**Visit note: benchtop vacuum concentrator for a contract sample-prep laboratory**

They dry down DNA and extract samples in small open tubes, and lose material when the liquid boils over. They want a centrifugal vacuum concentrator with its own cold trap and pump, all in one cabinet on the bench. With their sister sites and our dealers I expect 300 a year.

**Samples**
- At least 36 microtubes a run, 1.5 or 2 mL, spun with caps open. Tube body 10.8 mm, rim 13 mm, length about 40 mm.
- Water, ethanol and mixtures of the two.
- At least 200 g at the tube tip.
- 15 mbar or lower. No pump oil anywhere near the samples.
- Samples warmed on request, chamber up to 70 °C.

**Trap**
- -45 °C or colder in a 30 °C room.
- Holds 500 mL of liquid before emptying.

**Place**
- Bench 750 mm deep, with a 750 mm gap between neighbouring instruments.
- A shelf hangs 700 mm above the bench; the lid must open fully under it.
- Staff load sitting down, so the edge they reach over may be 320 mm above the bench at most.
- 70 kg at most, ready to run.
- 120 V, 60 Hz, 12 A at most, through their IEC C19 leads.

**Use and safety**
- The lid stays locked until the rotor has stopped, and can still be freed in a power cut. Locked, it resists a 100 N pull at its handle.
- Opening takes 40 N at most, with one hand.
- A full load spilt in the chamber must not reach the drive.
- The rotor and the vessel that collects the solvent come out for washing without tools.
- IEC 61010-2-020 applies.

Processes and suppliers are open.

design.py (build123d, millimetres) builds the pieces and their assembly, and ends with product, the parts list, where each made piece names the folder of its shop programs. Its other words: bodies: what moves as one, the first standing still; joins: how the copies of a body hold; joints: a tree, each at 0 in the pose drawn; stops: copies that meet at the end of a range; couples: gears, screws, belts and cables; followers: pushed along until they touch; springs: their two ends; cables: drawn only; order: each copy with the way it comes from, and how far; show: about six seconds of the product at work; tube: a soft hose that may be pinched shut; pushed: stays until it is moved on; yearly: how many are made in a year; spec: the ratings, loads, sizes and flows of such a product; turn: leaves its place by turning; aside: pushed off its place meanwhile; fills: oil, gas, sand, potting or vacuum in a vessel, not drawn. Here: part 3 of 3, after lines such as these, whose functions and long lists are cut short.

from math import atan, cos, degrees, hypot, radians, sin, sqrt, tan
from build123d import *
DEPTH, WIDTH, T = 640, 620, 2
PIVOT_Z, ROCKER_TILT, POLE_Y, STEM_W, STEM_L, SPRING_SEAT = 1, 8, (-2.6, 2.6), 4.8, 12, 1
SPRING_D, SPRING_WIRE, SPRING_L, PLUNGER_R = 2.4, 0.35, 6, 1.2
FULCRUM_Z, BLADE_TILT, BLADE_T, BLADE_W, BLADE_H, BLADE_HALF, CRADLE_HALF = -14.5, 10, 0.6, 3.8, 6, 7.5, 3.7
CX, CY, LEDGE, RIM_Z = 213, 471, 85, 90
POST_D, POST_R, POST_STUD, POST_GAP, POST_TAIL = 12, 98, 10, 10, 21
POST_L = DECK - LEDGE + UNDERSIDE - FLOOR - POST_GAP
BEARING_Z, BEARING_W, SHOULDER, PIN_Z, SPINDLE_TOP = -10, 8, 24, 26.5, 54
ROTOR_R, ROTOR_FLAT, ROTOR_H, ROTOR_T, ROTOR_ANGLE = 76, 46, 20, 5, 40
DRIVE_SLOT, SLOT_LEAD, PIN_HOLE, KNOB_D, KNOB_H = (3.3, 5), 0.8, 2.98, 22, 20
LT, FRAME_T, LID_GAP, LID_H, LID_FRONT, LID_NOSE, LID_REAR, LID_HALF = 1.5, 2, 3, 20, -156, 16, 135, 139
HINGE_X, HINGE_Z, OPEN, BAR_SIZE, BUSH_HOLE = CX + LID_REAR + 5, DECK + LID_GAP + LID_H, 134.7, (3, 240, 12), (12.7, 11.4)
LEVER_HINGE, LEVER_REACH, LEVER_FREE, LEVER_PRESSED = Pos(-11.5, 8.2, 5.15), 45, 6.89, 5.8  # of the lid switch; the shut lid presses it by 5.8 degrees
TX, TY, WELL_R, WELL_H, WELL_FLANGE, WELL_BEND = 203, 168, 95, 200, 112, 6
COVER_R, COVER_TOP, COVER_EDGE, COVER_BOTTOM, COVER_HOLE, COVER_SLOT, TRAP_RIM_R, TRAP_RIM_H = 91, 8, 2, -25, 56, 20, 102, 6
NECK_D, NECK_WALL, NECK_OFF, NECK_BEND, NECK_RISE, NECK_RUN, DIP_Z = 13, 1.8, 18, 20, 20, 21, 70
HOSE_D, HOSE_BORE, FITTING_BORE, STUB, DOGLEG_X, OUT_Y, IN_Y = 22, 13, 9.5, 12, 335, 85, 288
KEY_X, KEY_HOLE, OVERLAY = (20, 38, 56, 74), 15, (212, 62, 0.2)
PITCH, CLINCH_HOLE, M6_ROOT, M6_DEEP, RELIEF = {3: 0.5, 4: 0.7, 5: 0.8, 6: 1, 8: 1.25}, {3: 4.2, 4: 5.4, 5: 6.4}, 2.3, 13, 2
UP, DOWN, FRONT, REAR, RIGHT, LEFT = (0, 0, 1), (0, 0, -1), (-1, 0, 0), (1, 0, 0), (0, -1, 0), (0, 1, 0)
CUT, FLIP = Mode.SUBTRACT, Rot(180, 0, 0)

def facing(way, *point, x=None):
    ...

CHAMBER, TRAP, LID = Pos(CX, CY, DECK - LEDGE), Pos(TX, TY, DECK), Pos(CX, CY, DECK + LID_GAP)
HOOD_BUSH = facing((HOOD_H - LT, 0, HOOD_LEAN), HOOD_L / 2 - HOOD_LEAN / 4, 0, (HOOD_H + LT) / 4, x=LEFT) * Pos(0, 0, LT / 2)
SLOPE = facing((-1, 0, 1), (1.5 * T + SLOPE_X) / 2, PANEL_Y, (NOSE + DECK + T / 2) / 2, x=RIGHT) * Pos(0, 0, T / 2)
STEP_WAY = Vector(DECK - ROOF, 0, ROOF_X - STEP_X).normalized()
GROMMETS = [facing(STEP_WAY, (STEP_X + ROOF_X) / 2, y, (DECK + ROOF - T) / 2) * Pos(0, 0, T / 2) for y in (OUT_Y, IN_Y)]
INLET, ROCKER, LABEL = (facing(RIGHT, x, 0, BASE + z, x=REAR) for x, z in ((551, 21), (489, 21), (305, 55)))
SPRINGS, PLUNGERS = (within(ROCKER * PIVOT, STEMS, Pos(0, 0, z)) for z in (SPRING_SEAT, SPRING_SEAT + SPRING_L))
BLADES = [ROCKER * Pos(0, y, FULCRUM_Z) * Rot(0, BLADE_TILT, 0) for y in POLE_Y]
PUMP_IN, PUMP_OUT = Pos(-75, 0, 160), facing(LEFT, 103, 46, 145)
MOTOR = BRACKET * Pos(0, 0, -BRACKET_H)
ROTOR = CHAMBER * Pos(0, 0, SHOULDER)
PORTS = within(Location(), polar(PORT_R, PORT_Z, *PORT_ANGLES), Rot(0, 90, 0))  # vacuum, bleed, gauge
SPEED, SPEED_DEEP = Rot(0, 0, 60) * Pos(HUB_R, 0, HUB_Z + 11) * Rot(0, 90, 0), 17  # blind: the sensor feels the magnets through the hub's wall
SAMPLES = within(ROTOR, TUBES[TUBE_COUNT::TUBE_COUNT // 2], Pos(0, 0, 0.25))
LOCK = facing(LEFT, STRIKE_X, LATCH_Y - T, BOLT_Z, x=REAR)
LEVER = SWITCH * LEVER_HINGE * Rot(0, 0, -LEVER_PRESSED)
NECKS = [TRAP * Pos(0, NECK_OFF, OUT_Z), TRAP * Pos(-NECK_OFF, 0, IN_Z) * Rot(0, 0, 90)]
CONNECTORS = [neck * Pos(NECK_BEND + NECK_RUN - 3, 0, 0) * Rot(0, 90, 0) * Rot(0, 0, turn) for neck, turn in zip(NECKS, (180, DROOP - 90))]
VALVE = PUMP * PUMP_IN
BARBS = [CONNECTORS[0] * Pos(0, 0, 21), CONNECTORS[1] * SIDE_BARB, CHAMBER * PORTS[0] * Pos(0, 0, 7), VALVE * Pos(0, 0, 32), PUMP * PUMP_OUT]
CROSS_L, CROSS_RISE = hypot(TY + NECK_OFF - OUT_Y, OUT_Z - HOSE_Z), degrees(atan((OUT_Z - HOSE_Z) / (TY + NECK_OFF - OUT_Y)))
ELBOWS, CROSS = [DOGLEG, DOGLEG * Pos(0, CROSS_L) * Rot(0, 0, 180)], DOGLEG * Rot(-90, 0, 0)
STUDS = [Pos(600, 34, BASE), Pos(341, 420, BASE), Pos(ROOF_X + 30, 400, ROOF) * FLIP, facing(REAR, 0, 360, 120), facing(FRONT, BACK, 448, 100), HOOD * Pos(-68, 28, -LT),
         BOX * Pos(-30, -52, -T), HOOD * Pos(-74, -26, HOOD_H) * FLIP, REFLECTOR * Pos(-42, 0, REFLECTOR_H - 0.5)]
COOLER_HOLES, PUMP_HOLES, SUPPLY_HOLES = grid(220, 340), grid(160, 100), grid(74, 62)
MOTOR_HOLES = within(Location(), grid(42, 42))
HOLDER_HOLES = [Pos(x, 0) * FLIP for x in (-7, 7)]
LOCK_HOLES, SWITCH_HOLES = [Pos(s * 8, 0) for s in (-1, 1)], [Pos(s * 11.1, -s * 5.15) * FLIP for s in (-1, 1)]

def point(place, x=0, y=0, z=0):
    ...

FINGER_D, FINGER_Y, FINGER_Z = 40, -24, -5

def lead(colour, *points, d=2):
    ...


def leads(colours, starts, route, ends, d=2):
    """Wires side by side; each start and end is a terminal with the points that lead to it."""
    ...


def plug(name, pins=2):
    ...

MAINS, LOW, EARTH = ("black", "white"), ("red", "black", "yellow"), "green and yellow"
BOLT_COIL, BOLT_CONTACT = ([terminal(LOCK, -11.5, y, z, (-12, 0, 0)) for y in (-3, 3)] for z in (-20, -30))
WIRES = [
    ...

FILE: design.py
    lead("black", *plug("lid switch")[1], (62, 345, 203), *BOLT_CONTACT[1][::-1], d=1.4),
    *leads(LOW, plug("lock"), [(65, 345, 205)], BOLT_COIL, 1.4),
]


def made(name, material, finish, **more):
    return {name: {"folder": name.lower().replace(" ", "_"), "material": material, "finish": finish, **more}}


def bought(name, sold_as, material=None, finish=None, grams=None, **more):
    return {name: {"bought": sold_as, **({"material": material, "finish": finish, "grams": grams} if material else {}), **more}}


def threads(places, d, z0, z1, male=False, pitch=None):
    return [{"male": male, "d": d, "pitch": pitch or PITCH[d], "from": list(point(p, z=z0)), "to": list(point(p, z=z1))} for p in places]


def some(name, count, first=1):
    return [f"{name}-{i}" for i in range(first, first + count)]


def joined(kind, host, *copies):
    return [[copy, host, kind] for copy in copies]


def put(way, *copies, travel=40):
    return {"put": list(copies), "from": list(way), "travel": travel}


def fitted(how, *copies):
    return {"put": list(copies), "in_place": how}


def way(place, sign=1):
    return list((point(place, z=1) - place.position) * sign)


def joint(name, kind, on, place, ends=None, **more):
    return {"name": name, "type": kind, "on": on, "moves": name, "at": list(place.position), "axis": way(place), **({"range": ends} if ends else {}), **more}


def act(name, moves, start, end, grip, at, by, curve, hold="Chassis-1"):
    return {"act": name, "joint": moves, "from": start, "to": end, "grip": grip, "at": list(at), "hold": hold, "by": by, "curve": curve, "source": "worked"}


BLUE, WHITE, HERE = "#9db8c4 paint", "#f4f2ec paint", [Location()]
COOLING = "refrigeration condensing unit R452A, 115 V 60 Hz, 1/3 hp, takes 330 W, with fan, drier and capillary"  # cools about 80 W at -50 C
HINGE, ROCKER_SWITCH = "torque hinge 72 x 28, 3 N m", "rocker switch 31 x 14, cut-out 27.5 x 11, 2-pole, 16 A, 5 N; compression springs of 2.2 N/mm, free length 7.5"
DRIVE, BOLT = "induction motor 120 V 60 Hz 25 W, 1650 rpm, with capacitor and thermal protector", "solenoid slam bolt 12 V 8 W, bevelled, stroke 8, sprung shut, with a contact that closes when it is out"
MICROSWITCH, TACT = "lever microswitch V3, long lever 50 mm, 5 A 250 V", "tactile switch 12 x 12 with round cap, 2.6 N"
SIDES, UNCOUPLED = ("outlet", "inlet"), {"outlet connector.slide": 18, "outlet connector.turn": 75, "inlet connector.slide": 18, "inlet connector.turn": 60}

product = {
    "name": "Benchtop centrifugal vacuum concentrator with cold trap",
    "yearly": 300,
    "pieces": {
        **made("Chassis", "steel DC01", BLUE), **made("Top", "steel DC01", WHITE), **made("Front panel", "steel DC01", WHITE),
        **made("Rear panel", "steel DC01", BLUE), **made("Cross rail", "mild steel S235", BLUE), **made("Side rail", "mild steel S235", BLUE),
        **made("Rear post", "mild steel S235", BLUE), **made("Rating plate", "aluminium 5052-H32", "aluminium"),
        **made("Air duct", "steel DC01", BLUE), **made("Latch bracket", "steel DC01", WHITE), **made("Control board", "FR4", "green"),
        **made("Wall cleat", "steel DC01", BLUE), **made("Mains box", "steel DC01", "zinc steel"),
        **made("Slot collar", "rubber EPDM", "black rubber"), **made("Panel overlay", "PET", "clear"), **made("Well gasket", "foam", "black foam"),
        **made("Chamber", "aluminium A356", "#8a8b9c paint"), **made("Chamber seal", "rubber NBR", "black rubber"),
        **made("Chamber post", "stainless steel 303", "stainless steel",
               threads=threads(HERE, 6, -POST_STUD, -RELIEF, True) + threads(HERE, 6, POST_L + RELIEF, POST_L + POST_TAIL, True)),
        **made("Bearing plate", "aluminium 6061-T6", "#8a8b9c paint"),
        **made("Spindle", "stainless steel 303", "stainless steel", threads=threads(HERE, 6, SHOULDER + ROTOR_H - 1, SPINDLE_TOP, True)),
        **made("Coupling disc", "aluminium 6061-T6", "aluminium"), **made("Closure plate", "stainless steel 304", "stainless steel"),
        **made("Motor bracket", "steel DC01", "zinc steel"), **made("Rotor", "aluminium 6061-T6", "aluminium"),
        **made("Rotor knob", "brass C360", "brass", threads=threads(HERE, 6, 0, 13)),
        **made("Lid shell", "aluminium 5052-H32", WHITE), **made("Lid frame", "aluminium 5052-H32", WHITE),
        **made("Glass gasket", "foam", "black foam"), **made("Hinge bar", "stainless steel 304", "stainless steel"),
        **made("Strike", "stainless steel 304", "blackened steel"), **made("Lamp hood", "aluminium 5052-H32", WHITE),
        **made("Lamp side", "aluminium 5052-H32", WHITE), **made("Reflector", "aluminium 5052-H32", "polished aluminium"),
        **made("Trap base", "foam", "black foam"), **made("Trap well", "stainless steel 304", "stainless steel"),
        **made("Evaporator coil", "copper", "copper"), **made("Trap sleeve", "foam", "black foam"),
        **made("Trap rim", "rubber NBR", "black rubber"), **made("Flask cushion", "silicone", "white rubber"),
        **made("Trap flask", "borosilicate glass 3.3", "clear"), **made("Glass neck", "borosilicate glass 3.3", "clear"),
        **made("Trap cover", "foam", "#f6f4ea plastic"),
        **bought("Lid glass", "toughened safety glass to EN 12150, 10 mm, cut to an octagon of 252, edges ground", "glass", "clear", 1315),
        **{f"{name} screw": {"bought": f"ISO7045 {size}"} for size, names in {
            "M3x4": ["Supply"], "M3x6": ["Lock", "Board", "Holder"], "M3x8": ["Frame", "Leaf"], "M3x14": ["Switch"],
            "M4x6": ["Earth"], "M4x8": ["Rear", "Front", "Chin", "Floor", "Box", "Motor", "Hinge"], "M4x30": ["Fan"],
            "M5x10": ["Foot", "Pump"], "M5x16": ["Closure"], "M6x12": ["Cooler"]}.items() for name in names},
        **{name: {"bought": size} for name, size in {
            "Hood screw": "ISO7380 M3x6", "Earth stud": "STUD M4x16", "Lamp stud": "STUD M4x10",
            "Strike nut": "ISO4035 M4", "Post nut": "ISO4032 M6", "Post lock nut": "ISO7040 M6", "Reflector stud": "STUD M3x6", "Reflector nut": "ISO4032 M3",
            "Foot nut": "CLINCH M5", "Floor nut": "CLINCH M4", "Top nut": "CLINCH M4", "Fan nut": "CLINCH M4", "Box nut": "CLINCH M4", "Corner nut": "CLINCH M4",
            "Hood nut": "CLINCH M3", "Mains nut": "CLINCH M3", "Switch nut": "CLINCH M3",
            "Board standoff": "STANDOFF M3x12", "Lid standoff": "STANDOFF M3x18", "Lid buffer": "FOOT 10x3", "Glass stop": "FOOT 10x4",
            "Magnet": "MAGNET 20x5", "Closure O-ring": "ORING 86x3", "Plate O-ring": "ORING 76x2", "Connector O-ring": "ORING 12x3"}.items()},
        **{f"{name} stud": {"bought": "STUD M4x16", "finish": WHITE} for name in ("Top", "Clip")},  # their flush heads are painted with the top
        # All steel in the vapour is stainless, and the bearings are sealed on both sides (S6000-2RS)
        **{name: {"bought": size, "material": f"stainless steel {grade}", "finish": "stainless steel"} for name, size, grade in (
            ("Bearing inner ring", "BEARING 6000", 420), ("Bearing outer ring", "BEARING 6000", 420), ("Drive pin", "ISO2338 3x24", 304),
            ("Set screw", "ISO4026 M5x8", 304), ("Plate screw", "ISO7045 M4x12", 304))},
        **{f"{name} nut": {"bought": "serrated flange nut M4, class 8, zinc plated", "material": "steel", "finish": "zinc steel", "grams": 1.5,
                           "threads": threads(HERE, 4, 0, 4.6)} for name in ("Earth", "Clip", "Cut-out", "Cleat")},
        **bought("Inlet screw", "countersunk screw with cross recess ISO 7046 M3 x 8", "steel", "zinc steel", 0.4, threads=threads(HERE, 3, -8, -1.3, True)),
        **bought("Circlip", "bore circlip DIN 472 26 x 1.2, groove 27.2 x 1.3, stainless", "stainless spring steel 301", "stainless steel", 1.6),
        **bought("Foot", "rubber foot 30 x 15, screw hole M5, 21 kg", "rubber", "black rubber", 11),
        **bought("Mains inlet", "IEC appliance inlet C20, 16 A, screwed", "pa6", "black plastic", 22),
        **bought("Mains switch", ROCKER_SWITCH, "pa66", "black plastic", 7), **bought("Mains switch rocker", ROCKER_SWITCH, "pa66", "black plastic", 2),
        **bought("Mains switch plunger", ROCKER_SWITCH, "pa66", "white plastic", 0.04), **bought("Mains switch blade", ROCKER_SWITCH, "brass", "brass", 0.4),
        **bought("Mains switch spring", ROCKER_SWITCH, "spring steel", "steel", 0.05),
        **bought("Fuse holder", "fuse block with two spring clips for 6.3 x 32, 20 A", "pa66", "black plastic", 12),
        **bought("Fuse", "slow fuse 6.3 x 32, 15 A 250 V", "ceramic", "white", 3),
        **bought("Distribution block", "terminal block, 2 poles of 8 tabs, 20 A", "pa66", "white plastic", 40),
        **bought("Relay", "solid state relay 10 A, 24 to 380 V AC, control 3 to 32 V DC", "plastic", "white plastic", 100),
        **bought("Interlock relay", "flange-mount power relay, one closing contact 20 A 250 V, coil 12 V 0.9 W", "pbt", "black plastic", 35),
        **bought("Power supply", "enclosed power supply 12 V 50 W, 4.2 A, 99 x 82 x 30", "aluminium", "aluminium", 230,
                 threads=threads(SUPPLY_HOLES, 3, 0, 2)),  # a screw may enter 2 at most
        **bought("Condenser", COOLING, "zinc steel", "blackened steel", 3400, threads=threads(COOLER_HOLES, 6, 0, 12)),
        **bought("Condenser fan", COOLING, "aluminium", "aluminium", 100), **bought("Compressor", COOLING, "mild steel S235", "black paint", 7500),
        **bought("Refrigerant pipes", COOLING, "copper", "copper", 400),
        **{f"{name} lagging": {"bought": "closed-cell pipe insulation 10 x 28, slit, cut to length", "material": "foam", "finish": "black foam"} for name in ("Suction", "Inlet")},
        **bought("Vacuum pump", "diaphragm vacuum pump 120 V 180 W, 32 L/min, 9 mbar, two PTFE heads", "aluminium", "grey paint", 8000,
                 threads=threads(PUMP_HOLES, 5, 0, 9) + threads([PUMP_IN], 16, -14, 0, pitch=1.5)),
        **bought("Isolation valve", "2/2 solenoid vacuum valve 12 V 6 W, M16 x 1.5 with sealing ring to barb 13, FKM", "stainless steel 316", "stainless steel", 320,
                 threads=threads(HERE, 16, -STUB, 0, True, 1.5)),
        **bought("Bleed valve", "solenoid vent valve 12 V 4 W, M10 x 1 with sealing ring, open without power", "stainless steel 316", "stainless steel", 110,
                 threads=threads(HERE, 10, -STUB, 0, True, 1)),
        **bought("Vacuum sensor", "absolute pressure sensor 5 V, 0 to 1 bar, M10 x 1 with sealing ring", "stainless steel 316", "stainless steel", 60,
                 threads=threads(HERE, 10, -STUB, 0, True, 1)),
        **bought("Port fitting", "hose barb fitting M16 x 1.5 with sealing ring, hose 13 mm, straight", "stainless steel 316", "stainless steel", 42,
                 threads=threads(HERE, 16, -STUB, 0, True, 1.5)),
        **bought("Wall heater", "silicone band heater 120 V 150 W, self-adhesive", "silicone", "#b5482f rubber", 60),
        **bought("Heater clamp", "worm-drive band clamp 230 to 250, 12 wide", "stainless steel 304", "stainless steel", 60),
        **bought("Speed sensor", "linear Hall sensor 5 V, M8", "brass", "brass", 8, threads=threads(HERE, 8, 2 - SPEED_DEEP, 0, True)),
        **bought("Imbalance sensor", "vibration sensor 5 V, 2 g, analogue, M4 stud", "aluminium", "aluminium", 6, threads=threads(HERE, 4, -6, 0, True)),
        **bought("Thermal cut-out", "bimetal thermal cut-out 100 C, hand reset, 10 A, M4 stud", "aluminium", "black plastic", 6, threads=threads(HERE, 4, -6, 0, True)),
        **bought("Lamp cut-out", "bimetal thermal cut-out 130 C, hand reset, 10 A, M4 stud", "aluminium", "black plastic", 6, threads=threads(HERE, 4, -6, 0, True)),
        **bought("Temperature sensor", "NTC thermistor sensor 10k, M4 stud", "brass", "brass", 4, threads=threads(HERE, 4, -6, 0, True)),
        **bought("Motor", DRIVE, "zinc steel", "zinc steel", 1500, threads=threads(MOTOR_HOLES, 4, -9, 0)), **bought("Motor shaft", DRIVE, "steel", "steel", 30),
        **bought("Lock solenoid", BOLT, "zinc steel", "zinc steel", 90, threads=threads(LOCK_HOLES, 3, -6, 0)), **bought("Lock bolt", BOLT, "steel", "steel", 20),
        **bought("Lid switch", MICROSWITCH, "pbt", "black plastic", 6), **bought("Lid switch lever", MICROSWITCH, "stainless steel 304", "stainless steel", 1),
        **bought("Key switch", TACT, "pbt", "black plastic", 1), **bought("Key", TACT, "pbt", "#2f62a8 plastic", 0.6),
        **bought("Display", "LCD module 1602, 16 x 2, 80 x 36, 5 V, on a pin header", "glass", "black plastic", 32),
        **bought("Hinge foot", HINGE, "stainless steel 304", "stainless steel", 30), **bought("Hinge leaf", HINGE, "stainless steel 304", "stainless steel", 22),
        **bought("Lamp holder", "ceramic lamp holder E11, 250 V", "ceramic", "white", 22,
                 threads=threads([p * FLIP for p in HOLDER_HOLES], 3, 0, 7) + threads(HERE, 11, 13, 28, pitch=1.8)),
        **bought("Halogen lamp", "halogen lamp E11, 120 V 150 W", "glass", "clear", 12, threads=threads(HERE, 11, 13, 28, True, 1.8)),
        **bought("Lamp fan", "mains axial fan 80 x 80 x 25, 115 V 14 W, 21 m3/h", "aluminium", "black paint", 230),
        **bought("Fan guard", "wire finger guard for an 80 mm fan", "steel", "chrome", 15),
        **bought("Warning label", "self-adhesive polyester label 80 x 50, printed with the hot-surface sign and: Rotor and knob hot. Let them cool or wear gloves.",
                 "PET", "#f2c200 plastic", 1.1),
        **bought("Outlet connector", "compression fitting, tube 13 to barb 13, straight", "PP", "black plastic", 9, threads=threads(HERE, 20, 0, 13, True, 1.5)),
        **bought("Inlet connector", "compression fitting, tube 13 to barb 13, elbow", "PP", "black plastic", 15, threads=threads(HERE, 20, 0, 13, True, 1.5)),
        **bought("Connector nut", "compression nut M20 x 1.5 with spacer, tube 13", "PP", "black plastic", 7, threads=threads(HERE, 20, -2, 11, pitch=1.5)),
        **bought("Hose elbow", "barbed elbow for hose 13", "PP", "white plastic", 6),
        **bought("Hose clamp", "worm-drive hose clip 16 to 25", "stainless steel 304", "stainless steel", 14),
        **{f"{name} hose": {"bought": "clear vacuum hose 13 x 22, 70 Shore A, cut to length", "material": "silicone", "finish": "clear", "tube": HOSE_D}
           for name in ("Chamber", "Pump", "Cross", "Outlet", "Exhaust")},
        **bought("Hose grommet", "rubber grommet for a 30 mm hole, 30 x 24, 2 mm panel", "rubber", "black rubber", 4),
        **bought("Roof grommet", "rubber grommet for a 25 mm hole, 25 x 19, 2 mm panel", "rubber", "black rubber", 3),
        **bought("Cable bush", "strain relief bushing, hole 12.7 x 11.4, round cord 7.2", "pa6", "black plastic", 1.6),
        **bought("Cable clip", "nylon P-clip 7 mm, 10 wide, M4, black", "pa6", "black plastic", 0.7),
        **bought("Release plug", "hole plug 8 mm, flat head 11, panel 0.8 to 2.5", "pa66", "white plastic", 0.3),
        **bought("Sample tube", "microcentrifuge tube 1.5 ml", "PP", "clear", 1, prop=True),
    },
    "bodies": {
        "frame": ["Chassis-1"],
        "mains switch": ["Mains switch rocker-1", *some("Mains switch spring", 2)], "lock": ["Lock bolt-1"], "lid switch": ["Lid switch lever-1"],
        **{f"{part} {i}": [f"Mains switch {part}-{i}"] for part in ("blade", "plunger") for i in (1, 2)},
        **{f"key {i}": [f"Key-{i}"] for i in (1, 2, 3, 4)},
        "motor": ["Motor shaft-1", "Coupling disc-2", "Set screw-2", *some("Magnet", 4, 5)],
        "spindle": ["Spindle-1", "Drive pin-1", "Coupling disc-1", "Set screw-1", *some("Magnet", 4), *some("Bearing inner ring", 2)],
        "rotor": ["Rotor-1", "Sample tube-2"], "knob": ["Rotor knob-1"], "tube": ["Sample tube-1"],
        "lid": ["Lid shell-1", "Lid frame-1", "Lid glass-1", "Strike-1", "Lamp hood-1", "Cable bush-1", "Reflector-1", "Lamp holder-1", "Halogen lamp-1", "Lamp fan-1", "Fan guard-1",
                "Warning label-1", "Hinge bar-1", "Lamp cut-out-1", "Cut-out nut-1", "Earth stud-6", "Earth nut-6", *some("Earth nut", 2, 8),
                *[c for name in ("Glass gasket", "Glass stop", "Lamp stud", "Hinge leaf", "Lamp side", "Holder screw") for c in some(name, 2)],
                *[c for name in ("Strike nut", "Leaf screw", "Hood nut", "Hood screw", "Reflector stud", "Reflector nut", "Fan screw", "Fan nut") for c in some(name, 4)],
                *some("Lid standoff", 6), *some("Frame screw", 6)],
        "outlet connector": ["Outlet connector-1", "Hose clamp-1", "Connector O-ring-1", "Outlet hose-1", "Hose elbow-2"],
        "inlet connector": ["Inlet connector-1", "Hose clamp-2", "Connector O-ring-2", "Chamber hose-1"],
        **{f"{side} nut": [f"Connector nut-{i}"] for i, side in enumerate(SIDES, 1)},
        "cover": ["Trap cover-1"], "flask": ["Trap flask-1", *some("Glass neck", 2)],
    },
    "joins": [
        *joined("weld", "Chassis-1", "Cross rail-1", *some("Side rail", 2), *some("Air duct", 2), *some("Wall cleat", 6)), *joined("weld", "Cross rail-1", "Rear post-1"),  # stitch welds
        *joined("weld", "Top-1", "Cross rail-2", "Latch bracket-1"),  # stitch and spot welds
        *joined("weld", "Lamp hood-1", *some("Lamp side", 2)), *joined("weld", "Trap flask-1", *some("Glass neck", 2)),  # TIG; fused in the flame
        *joined("solder", "Evaporator coil-1", "Trap well-1", "Refrigerant pipes-1"),  # soft solder to the well; the pipes are torch brazed
        *joined("solder", "Control board-1", "Display-1", *some("Key switch", 4)),
        *joined("press", "Chassis-1", *some("Foot nut", 5), *some("Floor nut", 5), *some("Mains nut", 2), *some("Earth stud", 2)),
        *joined("press", "Mains box-1", *some("Box nut", 14), "Earth stud-7"), ["Corner nut-1", "Wall cleat-5", "press"], ["Corner nut-2", "Wall cleat-6", "press"],
        *joined("press", "Top-1", *some("Board standoff", 6), *some("Top nut", 7), *some("Top stud", 4), "Earth stud-3", "Clip stud-1"),
        *joined("press", "Front panel-1", "Earth stud-4"), *joined("press", "Rear panel-1", "Earth stud-5"),
        *joined("press", "Latch bracket-1", *some("Switch nut", 2)), *joined("press", "Reflector-1", *some("Reflector stud", 4), "Lamp stud-2"),
        *joined("press", "Lid shell-1", *some("Lid standoff", 6), "Earth stud-6"), *joined("press", "Lamp hood-1", *some("Hood nut", 4), *some("Fan nut", 4), "Lamp stud-1"),
        *joined("press", "Spindle-1", "Drive pin-1", *some("Bearing inner ring", 2)),
        *joined("press", "Bearing plate-1", *some("Bearing outer ring", 2)),  # a push fit between shoulder and circlip
        *joined("press", "Trap well-1", "Trap rim-1"), *joined("press", "Chamber-1", "Chamber seal-1"),  # rubber, squeezed in and stretched on by hand
        # Hoses are pushed over their barbs by hand
        *joined("press", "Hose elbow-1", "Pump hose-1", "Cross hose-1"), *joined("press", "Hose elbow-2", "Cross hose-1", "Outlet hose-1"),
        ["Hose clamp-1", "Outlet hose-1", "clamp"], ["Outlet hose-1", "Outlet connector-1", "press"],
        ["Hose clamp-2", "Chamber hose-1", "clamp"], ["Chamber hose-1", "Inlet connector-1", "press"],
        ["Hose clamp-3", "Chamber hose-1", "clamp"], ["Hose clamp-4", "Pump hose-1", "clamp"], ["Hose clamp-5", "Exhaust hose-1", "clamp"],
        ["Chamber hose-1", "Port fitting-1", "press"], ["Pump hose-1", "Isolation valve-1", "press"], ["Exhaust hose-1", "Vacuum pump-1", "press"],
        *joined("glue", "Coupling disc-1", *some("Magnet", 4)), *joined("glue", "Coupling disc-2", *some("Magnet", 4, 5)),
        *joined("glue", "Chassis-1", "Rating plate-1", "Trap base-1"), *joined("glue", "Trap base-1", "Trap well-1", "Trap sleeve-1"),
        *joined("glue", "Glass gasket-1", "Lid frame-1", "Lid glass-1"), *joined("glue", "Lid shell-1", "Glass gasket-2", "Warning label-1"),  # the glass comes off with the frame, to reach the lamp
        *joined("glue", "Chamber-1", "Wall heater-1"), ["Heater clamp-1", "Wall heater-1", "clamp"],  # the chamber is coated inside only
        *joined("glue", "Top-1", *some("Lid buffer", 2), "Slot collar-1", "Panel overlay-1"), *joined("glue", "Hinge bar-1", *some("Glass stop", 2)),
        *joined("glue", "Trap well-1", "Well gasket-1"), *joined("glue", "Refrigerant pipes-1", "Suction lagging-1", "Inlet lagging-1"),
        *joined("snap", "Top-1", "Release plug-1", "Trap rim-1"), *joined("snap", "Lamp hood-1", "Cable bush-1"),
        *joined("snap", "Chassis-1", "Mains switch-1"), *joined("snap", "Bearing plate-1", "Circlip-1"), *joined("snap", "Fuse holder-1", "Fuse-1"),
        *joined("rests", "Trap well-1", "Flask cushion-1"), *joined("rests", "Rotor-1", "Sample tube-2"),
    ],
    "joints": [
        joint("mains switch", "hinge", "frame", ROCKER * facing(LEFT, 0, 0, PIVOT_Z), [0, 2 * ROCKER_TILT]),
        *[joint(f"blade {i}", "hinge", "frame", p * facing(RIGHT, 0, 0, 0), [0, 2 * BLADE_TILT]) for i, p in enumerate(BLADES, 1)],
        *[joint(f"plunger {i}", "slide", "mains switch", p * FLIP, [0, 1]) for i, p in enumerate(PLUNGERS, 1)],
        *[joint(f"key {i}", "slide", "frame", SLOPE * Pos(x, 0) * FLIP, [0, 0.3]) for i, x in enumerate(KEY_X, 1)],
        joint("lock", "slide", "frame", LOCK * FLIP, [0, 8]),  # it snaps in by itself; the board draws it only while the speed sensor finds the magnets at rest
        joint("lid", "hinge", "frame", facing(LEFT, HINGE_X, CY, HINGE_Z), [0, OPEN], after={"lock": 8}, holds_by=["Hinge foot-1", "Hinge leaf-1"]),
        joint("lid switch", "hinge", "frame", LEVER, [-1, LEVER_PRESSED]),
        joint("motor", "hinge", "frame", MOTOR), joint("spindle", "hinge", "frame", CHAMBER),
        joint("knob", "screw", "spindle", ROTOR * Pos(0, 0, ROTOR_H), [0, 3600], pitch=1, comes_out=True, after={"lid": OPEN}),
        joint("rotor", "slide", "spindle", ROTOR, [0, 35], comes_out=True, after={"lid": OPEN, "knob": 3600}, holds_by=["Rotor knob-1", "Rotor-1"]),
        joint("tube", "slide", "rotor", SAMPLES[0], [0, 400], loose=True, after={"lid": OPEN}),
        # A connector is pulled off its neck and bent aside on its hose, in any direction
        joint("outlet connector", "turn-slide", "frame", facing(REAR, *point(CROSS, z=CROSS_L / 2)), {"slide": [0, 18], "turn": [0, 75]},
              about=way(CROSS), comes_out=True, flexes="Cross hose-1", holds_by=["Connector O-ring-1", "Glass neck-1"], after={"outlet nut": 360, "outlet connector.slide": 18}),
        joint("inlet connector", "turn-slide", "frame", facing(LEFT, *GROMMETS[1].position), {"slide": [0, 18], "turn": [0, 60]},
              flexes="Chamber hose-1", holds_by=["Connector O-ring-2", "Glass neck-2"], after={"inlet nut": 360, "inlet connector.slide": 18}),
        *[joint(f"{side} nut", "screw", f"{side} connector", p * FLIP, [0, 360], pitch=1.5) for side, p in zip(SIDES, CONNECTORS)],
        joint("cover", "slide", "frame", TRAP, [0, 520], loose=True, after=UNCOUPLED, holds_by=["Trap cover-1", "Trap rim-1"]),
        joint("flask", "slide", "frame", TRAP, [0, 420], loose=True, after={**UNCOUPLED, "cover": 520}),
    ],
    "stops": [{"joint": "lid", "at": 0, "between": ["Lid frame-1", "Lid buffer-1"]}, {"joint": "lid", "at": OPEN, "between": ["Lamp hood-1", "Top-1"]},
              {"joint": "rotor", "at": 0, "between": ["Rotor-1", "Spindle-1"]},
              *[{"joint": "mains switch", "at": at, "between": ["Mains switch rocker-1", "Mains switch-1"]} for at in (0, 2 * ROCKER_TILT)]],
    "couples": [{"follows": "spindle", "drive": "motor", "ratio": 1, "between": ["Coupling disc-1", "Coupling disc-2"]}],  # no teeth: their magnets pull through the closure plate
    "followers": [{"joint": "lid switch", "between": ["Lid switch lever-1", "Strike-1"], "toward": 1},
                  *[{"joint": f"blade {i}", "between": [f"Mains switch blade-{i}", "Mains switch rocker-1"], "pushed": True} for i in (1, 2)],
                  *[{"joint": f"plunger {i}", "between": [f"Mains switch plunger-{i}", f"Mains switch blade-{i}"], "toward": -1} for i in (1, 2)]],
    "springs": [{"copy": f"Mains switch spring-{i}", "from": ["mains switch", list(p.position)], "to": [f"plunger {i}", list(point(p, z=SPRING_L))]}
                for i, p in enumerate(SPRINGS, 1)],
    "fills": [{"in": "Trap well-1", "of": "coolant", "litres": 2}],  # the bath of ethanol, which floats the flask up against the cover
    "cables": WIRES,
    "order": [
        put(UP, "Chassis-1"), put(UP, *some("Foot nut", 5), *some("Floor nut", 3)), put(DOWN, *some("Floor nut", 2, 4), *some("Earth stud", 2)),
        put(LEFT, *some("Mains nut", 2)), put(UP, "Cross rail-1", *some("Side rail", 2), "Air duct-1", travel=320), put(UP, "Rear post-1", "Air duct-2", travel=320),
        put(UP, *some("Wall cleat", 6)), put(REAR, *some("Corner nut", 2), travel=8),
        put(UP, *some("Earth nut", 2)), put(DOWN, *some("Foot", 5)), put(DOWN, *some("Foot screw", 5)),
        put(RIGHT, "Rating plate-1", "Mains inlet-1"), put(RIGHT, *some("Inlet screw", 2)),
        put(RIGHT, "Mains switch-1", "Mains switch rocker-1", *[c for part in ("spring", "plunger", "blade") for c in some(f"Mains switch {part}", 2)]),
        put(LEFT, "Hose grommet-3"),
        {"put": ["Condenser-1", "Condenser fan-1", "Compressor-1", "Refrigerant pipes-1"], "path": [[0, 8, 0], [0, 0, 320]]}, put(DOWN, *some("Cooler screw", 4)),
        put(UP, "Trap base-1", travel=320),
        {"group": "well", "steps": [put(UP, "Trap well-1"), put(DOWN, "Evaporator coil-1", travel=200), put(UP, "Well gasket-1")]},
        {"put": ["@well"], "path": [[-15, 0, 0], [0, 0, 320]]}, fitted("wound", "Trap sleeve-1"),  # one turn of foam sheet, wrapped round
        fitted("opened", "Suction lagging-1", "Inlet lagging-1"),
        {"group": "mains box", "steps": [
            put(UP, "Mains box-1"), put(RIGHT, *some("Box nut", 12), "Earth stud-7"), put(UP, *some("Box nut", 2, 13), travel=8),
            put(LEFT, "Power supply-1", "Distribution block-1", "Interlock relay-1", *some("Relay", 4), "Earth nut-7", travel=50),
            put(LEFT, *some("Box screw", 12)), put(RIGHT, *some("Supply screw", 4))]},
        put(UP, "@mains box", travel=320), put(UP, "Vacuum pump-1", "Fuse holder-1", travel=320),
        put(DOWN, *some("Pump screw", 4), *some("Floor screw", 2, 3)), put(UP, *some("Floor screw", 2)), put(UP, "Isolation valve-1", "Fuse-1"),
        {"put": ["Hose clamp-5"], "path": [[0, 26, 0], [0, 0, 200]]},
        {"group": "spindle", "steps": [
            put(UP, "Bearing plate-1"), put(DOWN, "Plate O-ring-1"), *[put(UP, f"Bearing outer ring-{i}", f"Bearing inner ring-{i}") for i in (1, 2)], put(UP, "Circlip-1"),
            put(UP, "Spindle-1", travel=60), put(REAR, "Drive pin-1"), put(DOWN, "Coupling disc-1"), put(REAR, "Set screw-1"), put(DOWN, *some("Magnet", 4))]},
        {"group": "drive", "steps": [
            put(UP, "Motor bracket-1"), put(DOWN, "Motor-1", "Motor shaft-1"), put(UP, *some("Motor screw", 4)),
            put(UP, "Coupling disc-2"), put(REAR, "Set screw-2", travel=12), put(UP, *some("Magnet", 4, 5))]},
        {"group": "chamber", "steps": [
            put(UP, "Chamber-1"), put(UP, "@spindle", travel=140), put(UP, *some("Plate screw", 4), travel=110),
            put(DOWN, "Closure O-ring-1"), put(DOWN, "Closure plate-1"), put(DOWN, "@drive"), put(DOWN, *some("Closure screw", 4)),
            put(DOWN, "Wall heater-1", travel=200), put(DOWN, "Heater clamp-1", travel=200), put(way(SPEED), "Speed sensor-1"),
            put(DOWN, "Thermal cut-out-1", "Temperature sensor-1", "Imbalance sensor-1", "Earth screw-1", *some("Chamber post", 4)),
            put(DOWN, *some("Post nut", 4)),
            *[put(way(p), f"{name}-1") for p, name in zip(PORTS, ("Port fitting", "Bleed valve", "Vacuum sensor"))]]},
        put(UP, "@chamber", travel=320), put(DOWN, *some("Post lock nut", 4)),
        {"group": "board", "steps": [put(UP, "Control board-1"), put(way(SLOPE), "Display-1"), *[put(way(SLOPE), f"Key switch-{i}", f"Key-{i}") for i in (1, 2, 3, 4)]]},
        {"group": "top", "steps": [
            put(UP, "Top-1"), put(REAR, *some("Top nut", 3), travel=8), put(DOWN, *some("Top nut", 4, 4)), put(UP, "Earth stud-3", "Clip stud-1", *some("Top stud", 4)),
            put(way(SLOPE), *some("Board standoff", 6)), put(DOWN, "Cross rail-2", "Latch bracket-1"), put(RIGHT, *some("Switch nut", 2)),
            put(UP, "Roof grommet-1", "Slot collar-1", *some("Lid buffer", 2)), put(DOWN, "Earth nut-3", "Cable clip-1"), put(DOWN, "Clip nut-1"),
            put(STEP_WAY, *some("Hose grommet", 2), travel=15), put(way(SLOPE), "Release plug-1", "Panel overlay-1"),
            put(RIGHT, "Lock solenoid-1", "Lock bolt-1"), put(LEFT, *some("Lock screw", 2)),
            put(LEFT, "Lid switch-1", "Lid switch lever-1"), put(LEFT, *some("Switch screw", 2)),
            put(way(SLOPE, -1), "@board"), put(way(SLOPE, -1), *some("Board screw", 6))]},
        *[{"group": f"{side.lower()} panel", "steps": [put(UP, f"{side} panel-1"), put(way(p, -1), f"Earth stud-{i}"), put(way(p), f"Earth nut-{i}")]}
          for i, (side, p) in enumerate(zip(("Front", "Rear"), STUDS[3:]), 4)],
        put(UP, "@top", travel=150), {"put": some("Cleat nut", 2), "path": [[0, 0, -130], [-200, 0, 0]]}, put(DOWN, *some("Cleat nut", 2, 3), travel=16),
        put(FRONT, "@front panel", travel=80), put(FRONT, *some("Front screw", 5)), put(DOWN, *some("Chin screw", 3)),
        put(UP, "Trap rim-1"), put(UP, "Flask cushion-1", travel=230),
        {"group": "flask", "steps": [
            put(UP, "Trap flask-1"), put(UP, *some("Glass neck", 2)), put(UP, "Trap cover-1", travel=110),
            *[put(way(p), copy) for i, (side, p) in enumerate(zip(SIDES, CONNECTORS), 1)
              for copy in (f"Connector nut-{i}", f"Connector O-ring-{i}", f"{side.title()} connector-1")],
            put(REAR, "Hose clamp-1"), put(REAR, "Outlet hose-1"), put(REAR, "Hose elbow-2"), put(way(CROSS, -1), "Cross hose-1"), put(way(CROSS, -1), "Hose elbow-1")]},
        put(UP, "@flask", travel=230), *[put(way(p), f"Hose clamp-{i}", travel=26) for i, p in enumerate(BARBS[1:4], 2)],

        fitted("threaded", "Chamber hose-1", "Pump hose-1"), put(LEFT, "Exhaust hose-1", travel=65),
        put(REAR, "@rear panel"), put(REAR, *some("Rear screw", 10)),
        put(UP, "Chamber seal-1"), put(UP, "Rotor-1", travel=90), put(UP, "Rotor knob-1"),
        *[put(way(p), f"Sample tube-{i}", travel=45) for i, p in enumerate(SAMPLES, 1)],
        {"group": "hood", "steps": [
            put(UP, "Lamp hood-1"), {"put": some("Hood nut", 4), "path": [[0, 0, 4], [0, -90, 0]]}, put(DOWN, *some("Fan nut", 4)), put(RIGHT, "Lamp side-1"), put(LEFT, "Lamp side-2"),
            put(UP, "Lamp stud-1"), put(DOWN, "Earth nut-8"), put(way(HOOD_BUSH), "Cable bush-1"), put(UP, "Lamp fan-1"), put(UP, "Fan guard-1"), put(UP, *some("Fan screw", 4))]},
        {"group": "lamp", "steps": [
            put(UP, "Reflector-1"), put(DOWN, *some("Reflector stud", 4), "Lamp stud-2"), put(UP, "Earth nut-9"),
            {"put": ["Lamp holder-1"], "path": [[-6, 0, 0], [0, 0, -40]]},
            put(REAR, *some("Holder screw", 2)), {"put": ["Halogen lamp-1"], "path": [[-17, 0, 0], [0, 0, -40]]}]},
        {"group": "lid frame", "steps": [put(UP, "Strike-1"), put(UP, *some("Strike nut", 2)), put(UP, "Lid frame-1"), put(UP, *some("Strike nut", 2, 3))]},
        {"group": "lid", "steps": [
            put(UP, "Lid shell-1"), put(UP, *some("Lid standoff", 6)), put(DOWN, "Earth stud-6", "Hinge bar-1"), put(UP, "Earth nut-6"),
            *[put(REAR, f"Hinge foot-{i}", f"Hinge leaf-{i}") for i in (1, 2)], put(REAR, *some("Leaf screw", 4)),
            put(DOWN, "@lamp", travel=70), put(UP, *some("Reflector nut", 4)), put(FRONT, "Lamp cut-out-1"), put(REAR, "Cut-out nut-1", travel=10),
            put(UP, "@hood", travel=70), put(DOWN, *some("Hood screw", 4)), put(UP, "Warning label-1"),
            put(FRONT, *some("Glass stop", 2)), put(DOWN, "Glass gasket-2"), put(DOWN, "Lid glass-1"), put(DOWN, "Glass gasket-1"), put(DOWN, "@lid frame"), put(DOWN, *some("Frame screw", 6))]},
        {**put(UP, "@lid", travel=80), "aside": {"Lock bolt-1": [0, -8, 0]}}, put(UP, *some("Hinge screw", 4)),  # the strike presses the bolt aside
    ],
    "show": [
        {"move": {"mains switch": 16, "lock": 8}, "seconds": 0.4}, {"move": {"lid": OPEN}, "seconds": 1.3},
        {"move": {"motor": 360}, "seconds": 1}, {"move": {"lid": 0}, "seconds": 1.3}, {"move": {"lock": 0, "key 4": 0.3}, "seconds": 0.3},
        {"light": True, "seconds": 0.3}, {"move": {"motor": 2160}, "seconds": 1.6, "steady": True},
    ],
    "spec": {
        "size": [DEPTH, None, None], "volts": 120, "watts": 900, "rpm": 1650, "rcf": 250, "range_c": [-55, 80],
        "mates": [["Rotor-1", "tube 1.5 hole"]],
        "wetted": ["Trap flask-1", "Glass neck-1", "Rotor-1", "Chamber-1", "Lid glass-1", "Chamber seal-1", "Rotor knob-1", "Bearing plate-1", "Spindle-1", "Drive pin-1",
                   "Bearing outer ring-2", "Circlip-1", "Coupling disc-1", "Magnet-1", "Closure plate-1", "Chamber hose-1", "Inlet connector-1"], "meets": ["water", "ethanol"],
        "hot": {"Wall heater-1": 80}, "loads": [{"in": vessel, "bar": 1} for vessel in ("Chamber-1", "Lid glass-1", "Trap flask-1")],
        "flows": [{"of": "air", "bar": 1, "in": list(point(CHAMBER * PORTS[0], z=-6)), "out": list(point(VALVE, z=-6)), "bore": 8}],
        "acts": [
            act("key press", "mains switch", 0, 2 * ROCKER_TILT, "Mains switch rocker-1", point(ROCKER, 8, 0, 4.9),
                [*some("Mains switch spring", 2), *[[f"Mains switch plunger-{i}", f"Mains switch blade-{i}"] for i in (1, 2)]],
                [[0, 5], [6.5, 4.5], [9.5, -1], [2 * ROCKER_TILT, -2]]),
            act("door", "lid", 0, OPEN, "Lid frame-1", point(LID, LID_FRONT - 8), [["Hinge foot-1", "Hinge leaf-1"], "bought torque hinge"],
                [[0, 17], [3, 31], [45, 28], [90, 19], [OPEN, 11]]),
            act("undo rotor knob", "knob", 0, 3600, "Rotor knob-1", point(ROTOR, KNOB_D / 2, 0, ROTOR_H + 13), [["Rotor knob-1", "Rotor-1"]],
                [[0, 500], [20, 5], [3600, 2]], "Rotor-1"),
            act("lift", "rotor", 0, 35, "Rotor-1", point(ROTOR, 0, ROTOR_R, 41), [["Rotor-1", "Spindle-1"]], [[0, 2.6], [35, 2.5]]),
            act("tube from hole", "tube", 0, 42, "Sample tube-1", point(SAMPLES[0], 6.3, 6, 11), [["Sample tube-1", "Rotor-1"]], [[0, 0.05], [42, 0.02]], "Rotor-1"),
            act("close lid", "lid", OPEN, 0, "Lid frame-1", point(LID, LID_FRONT - 8), [["Hinge foot-1", "Hinge leaf-1"], "bought torque hinge", "bought latch"],
                [[OPEN, 28], [90, 20], [45, 11], [4, 8], [2, 13], [0, 24]]),
            act("key press", "key 4", 0, 0.3, "Key-4", point(SLOPE, KEY_X[3]), ["bought switch", "the overlay flexes"], [[0, 0.5], [0.2, 3.4], [0.3, 3.2]]),
            act("fitting nut", "outlet nut", 0, 360, "Connector nut-1", point(CONNECTORS[0], 0, 13, 0), [["Connector nut-1", "Connector O-ring-1"]],
                [[0, 500], [150, 30], [360, 10]], "Outlet connector-1"),
            act("pull connector off the glass", "outlet connector.slide", 0, 18, "Outlet connector-1", point(CONNECTORS[0], 0, 11.5, 17),
                [["Connector O-ring-1", "Glass neck-1"], "the hose bends"], [[0, 12], [4, 9], [6, 4], [18, 9]], "Glass neck-1"),
            act("lift", "cover", 0, 100, "Trap cover-1", point(TRAP, 0, -COVER_HOLE / 2 - 5, FINGER_Z), [["Trap cover-1", "Trap rim-1"], ["Trap cover-1", "Trap flask-1"]],
                [[0, -11], [2, 28], [8, 20], [22, 22], [31, 0.3], [100, 0.3]]),
            act("lift", "flask", 0, WELL_H + 10, "Glass neck-2", point(NECKS[1], 0, NECK_D / 2, -28), ["buoyancy: pressure of the ethanol in Trap well-1"],
                [[0, -12], [36, 0], [68, 8.5], [WELL_H + 10, 8.5]]),
        ],
    },
}
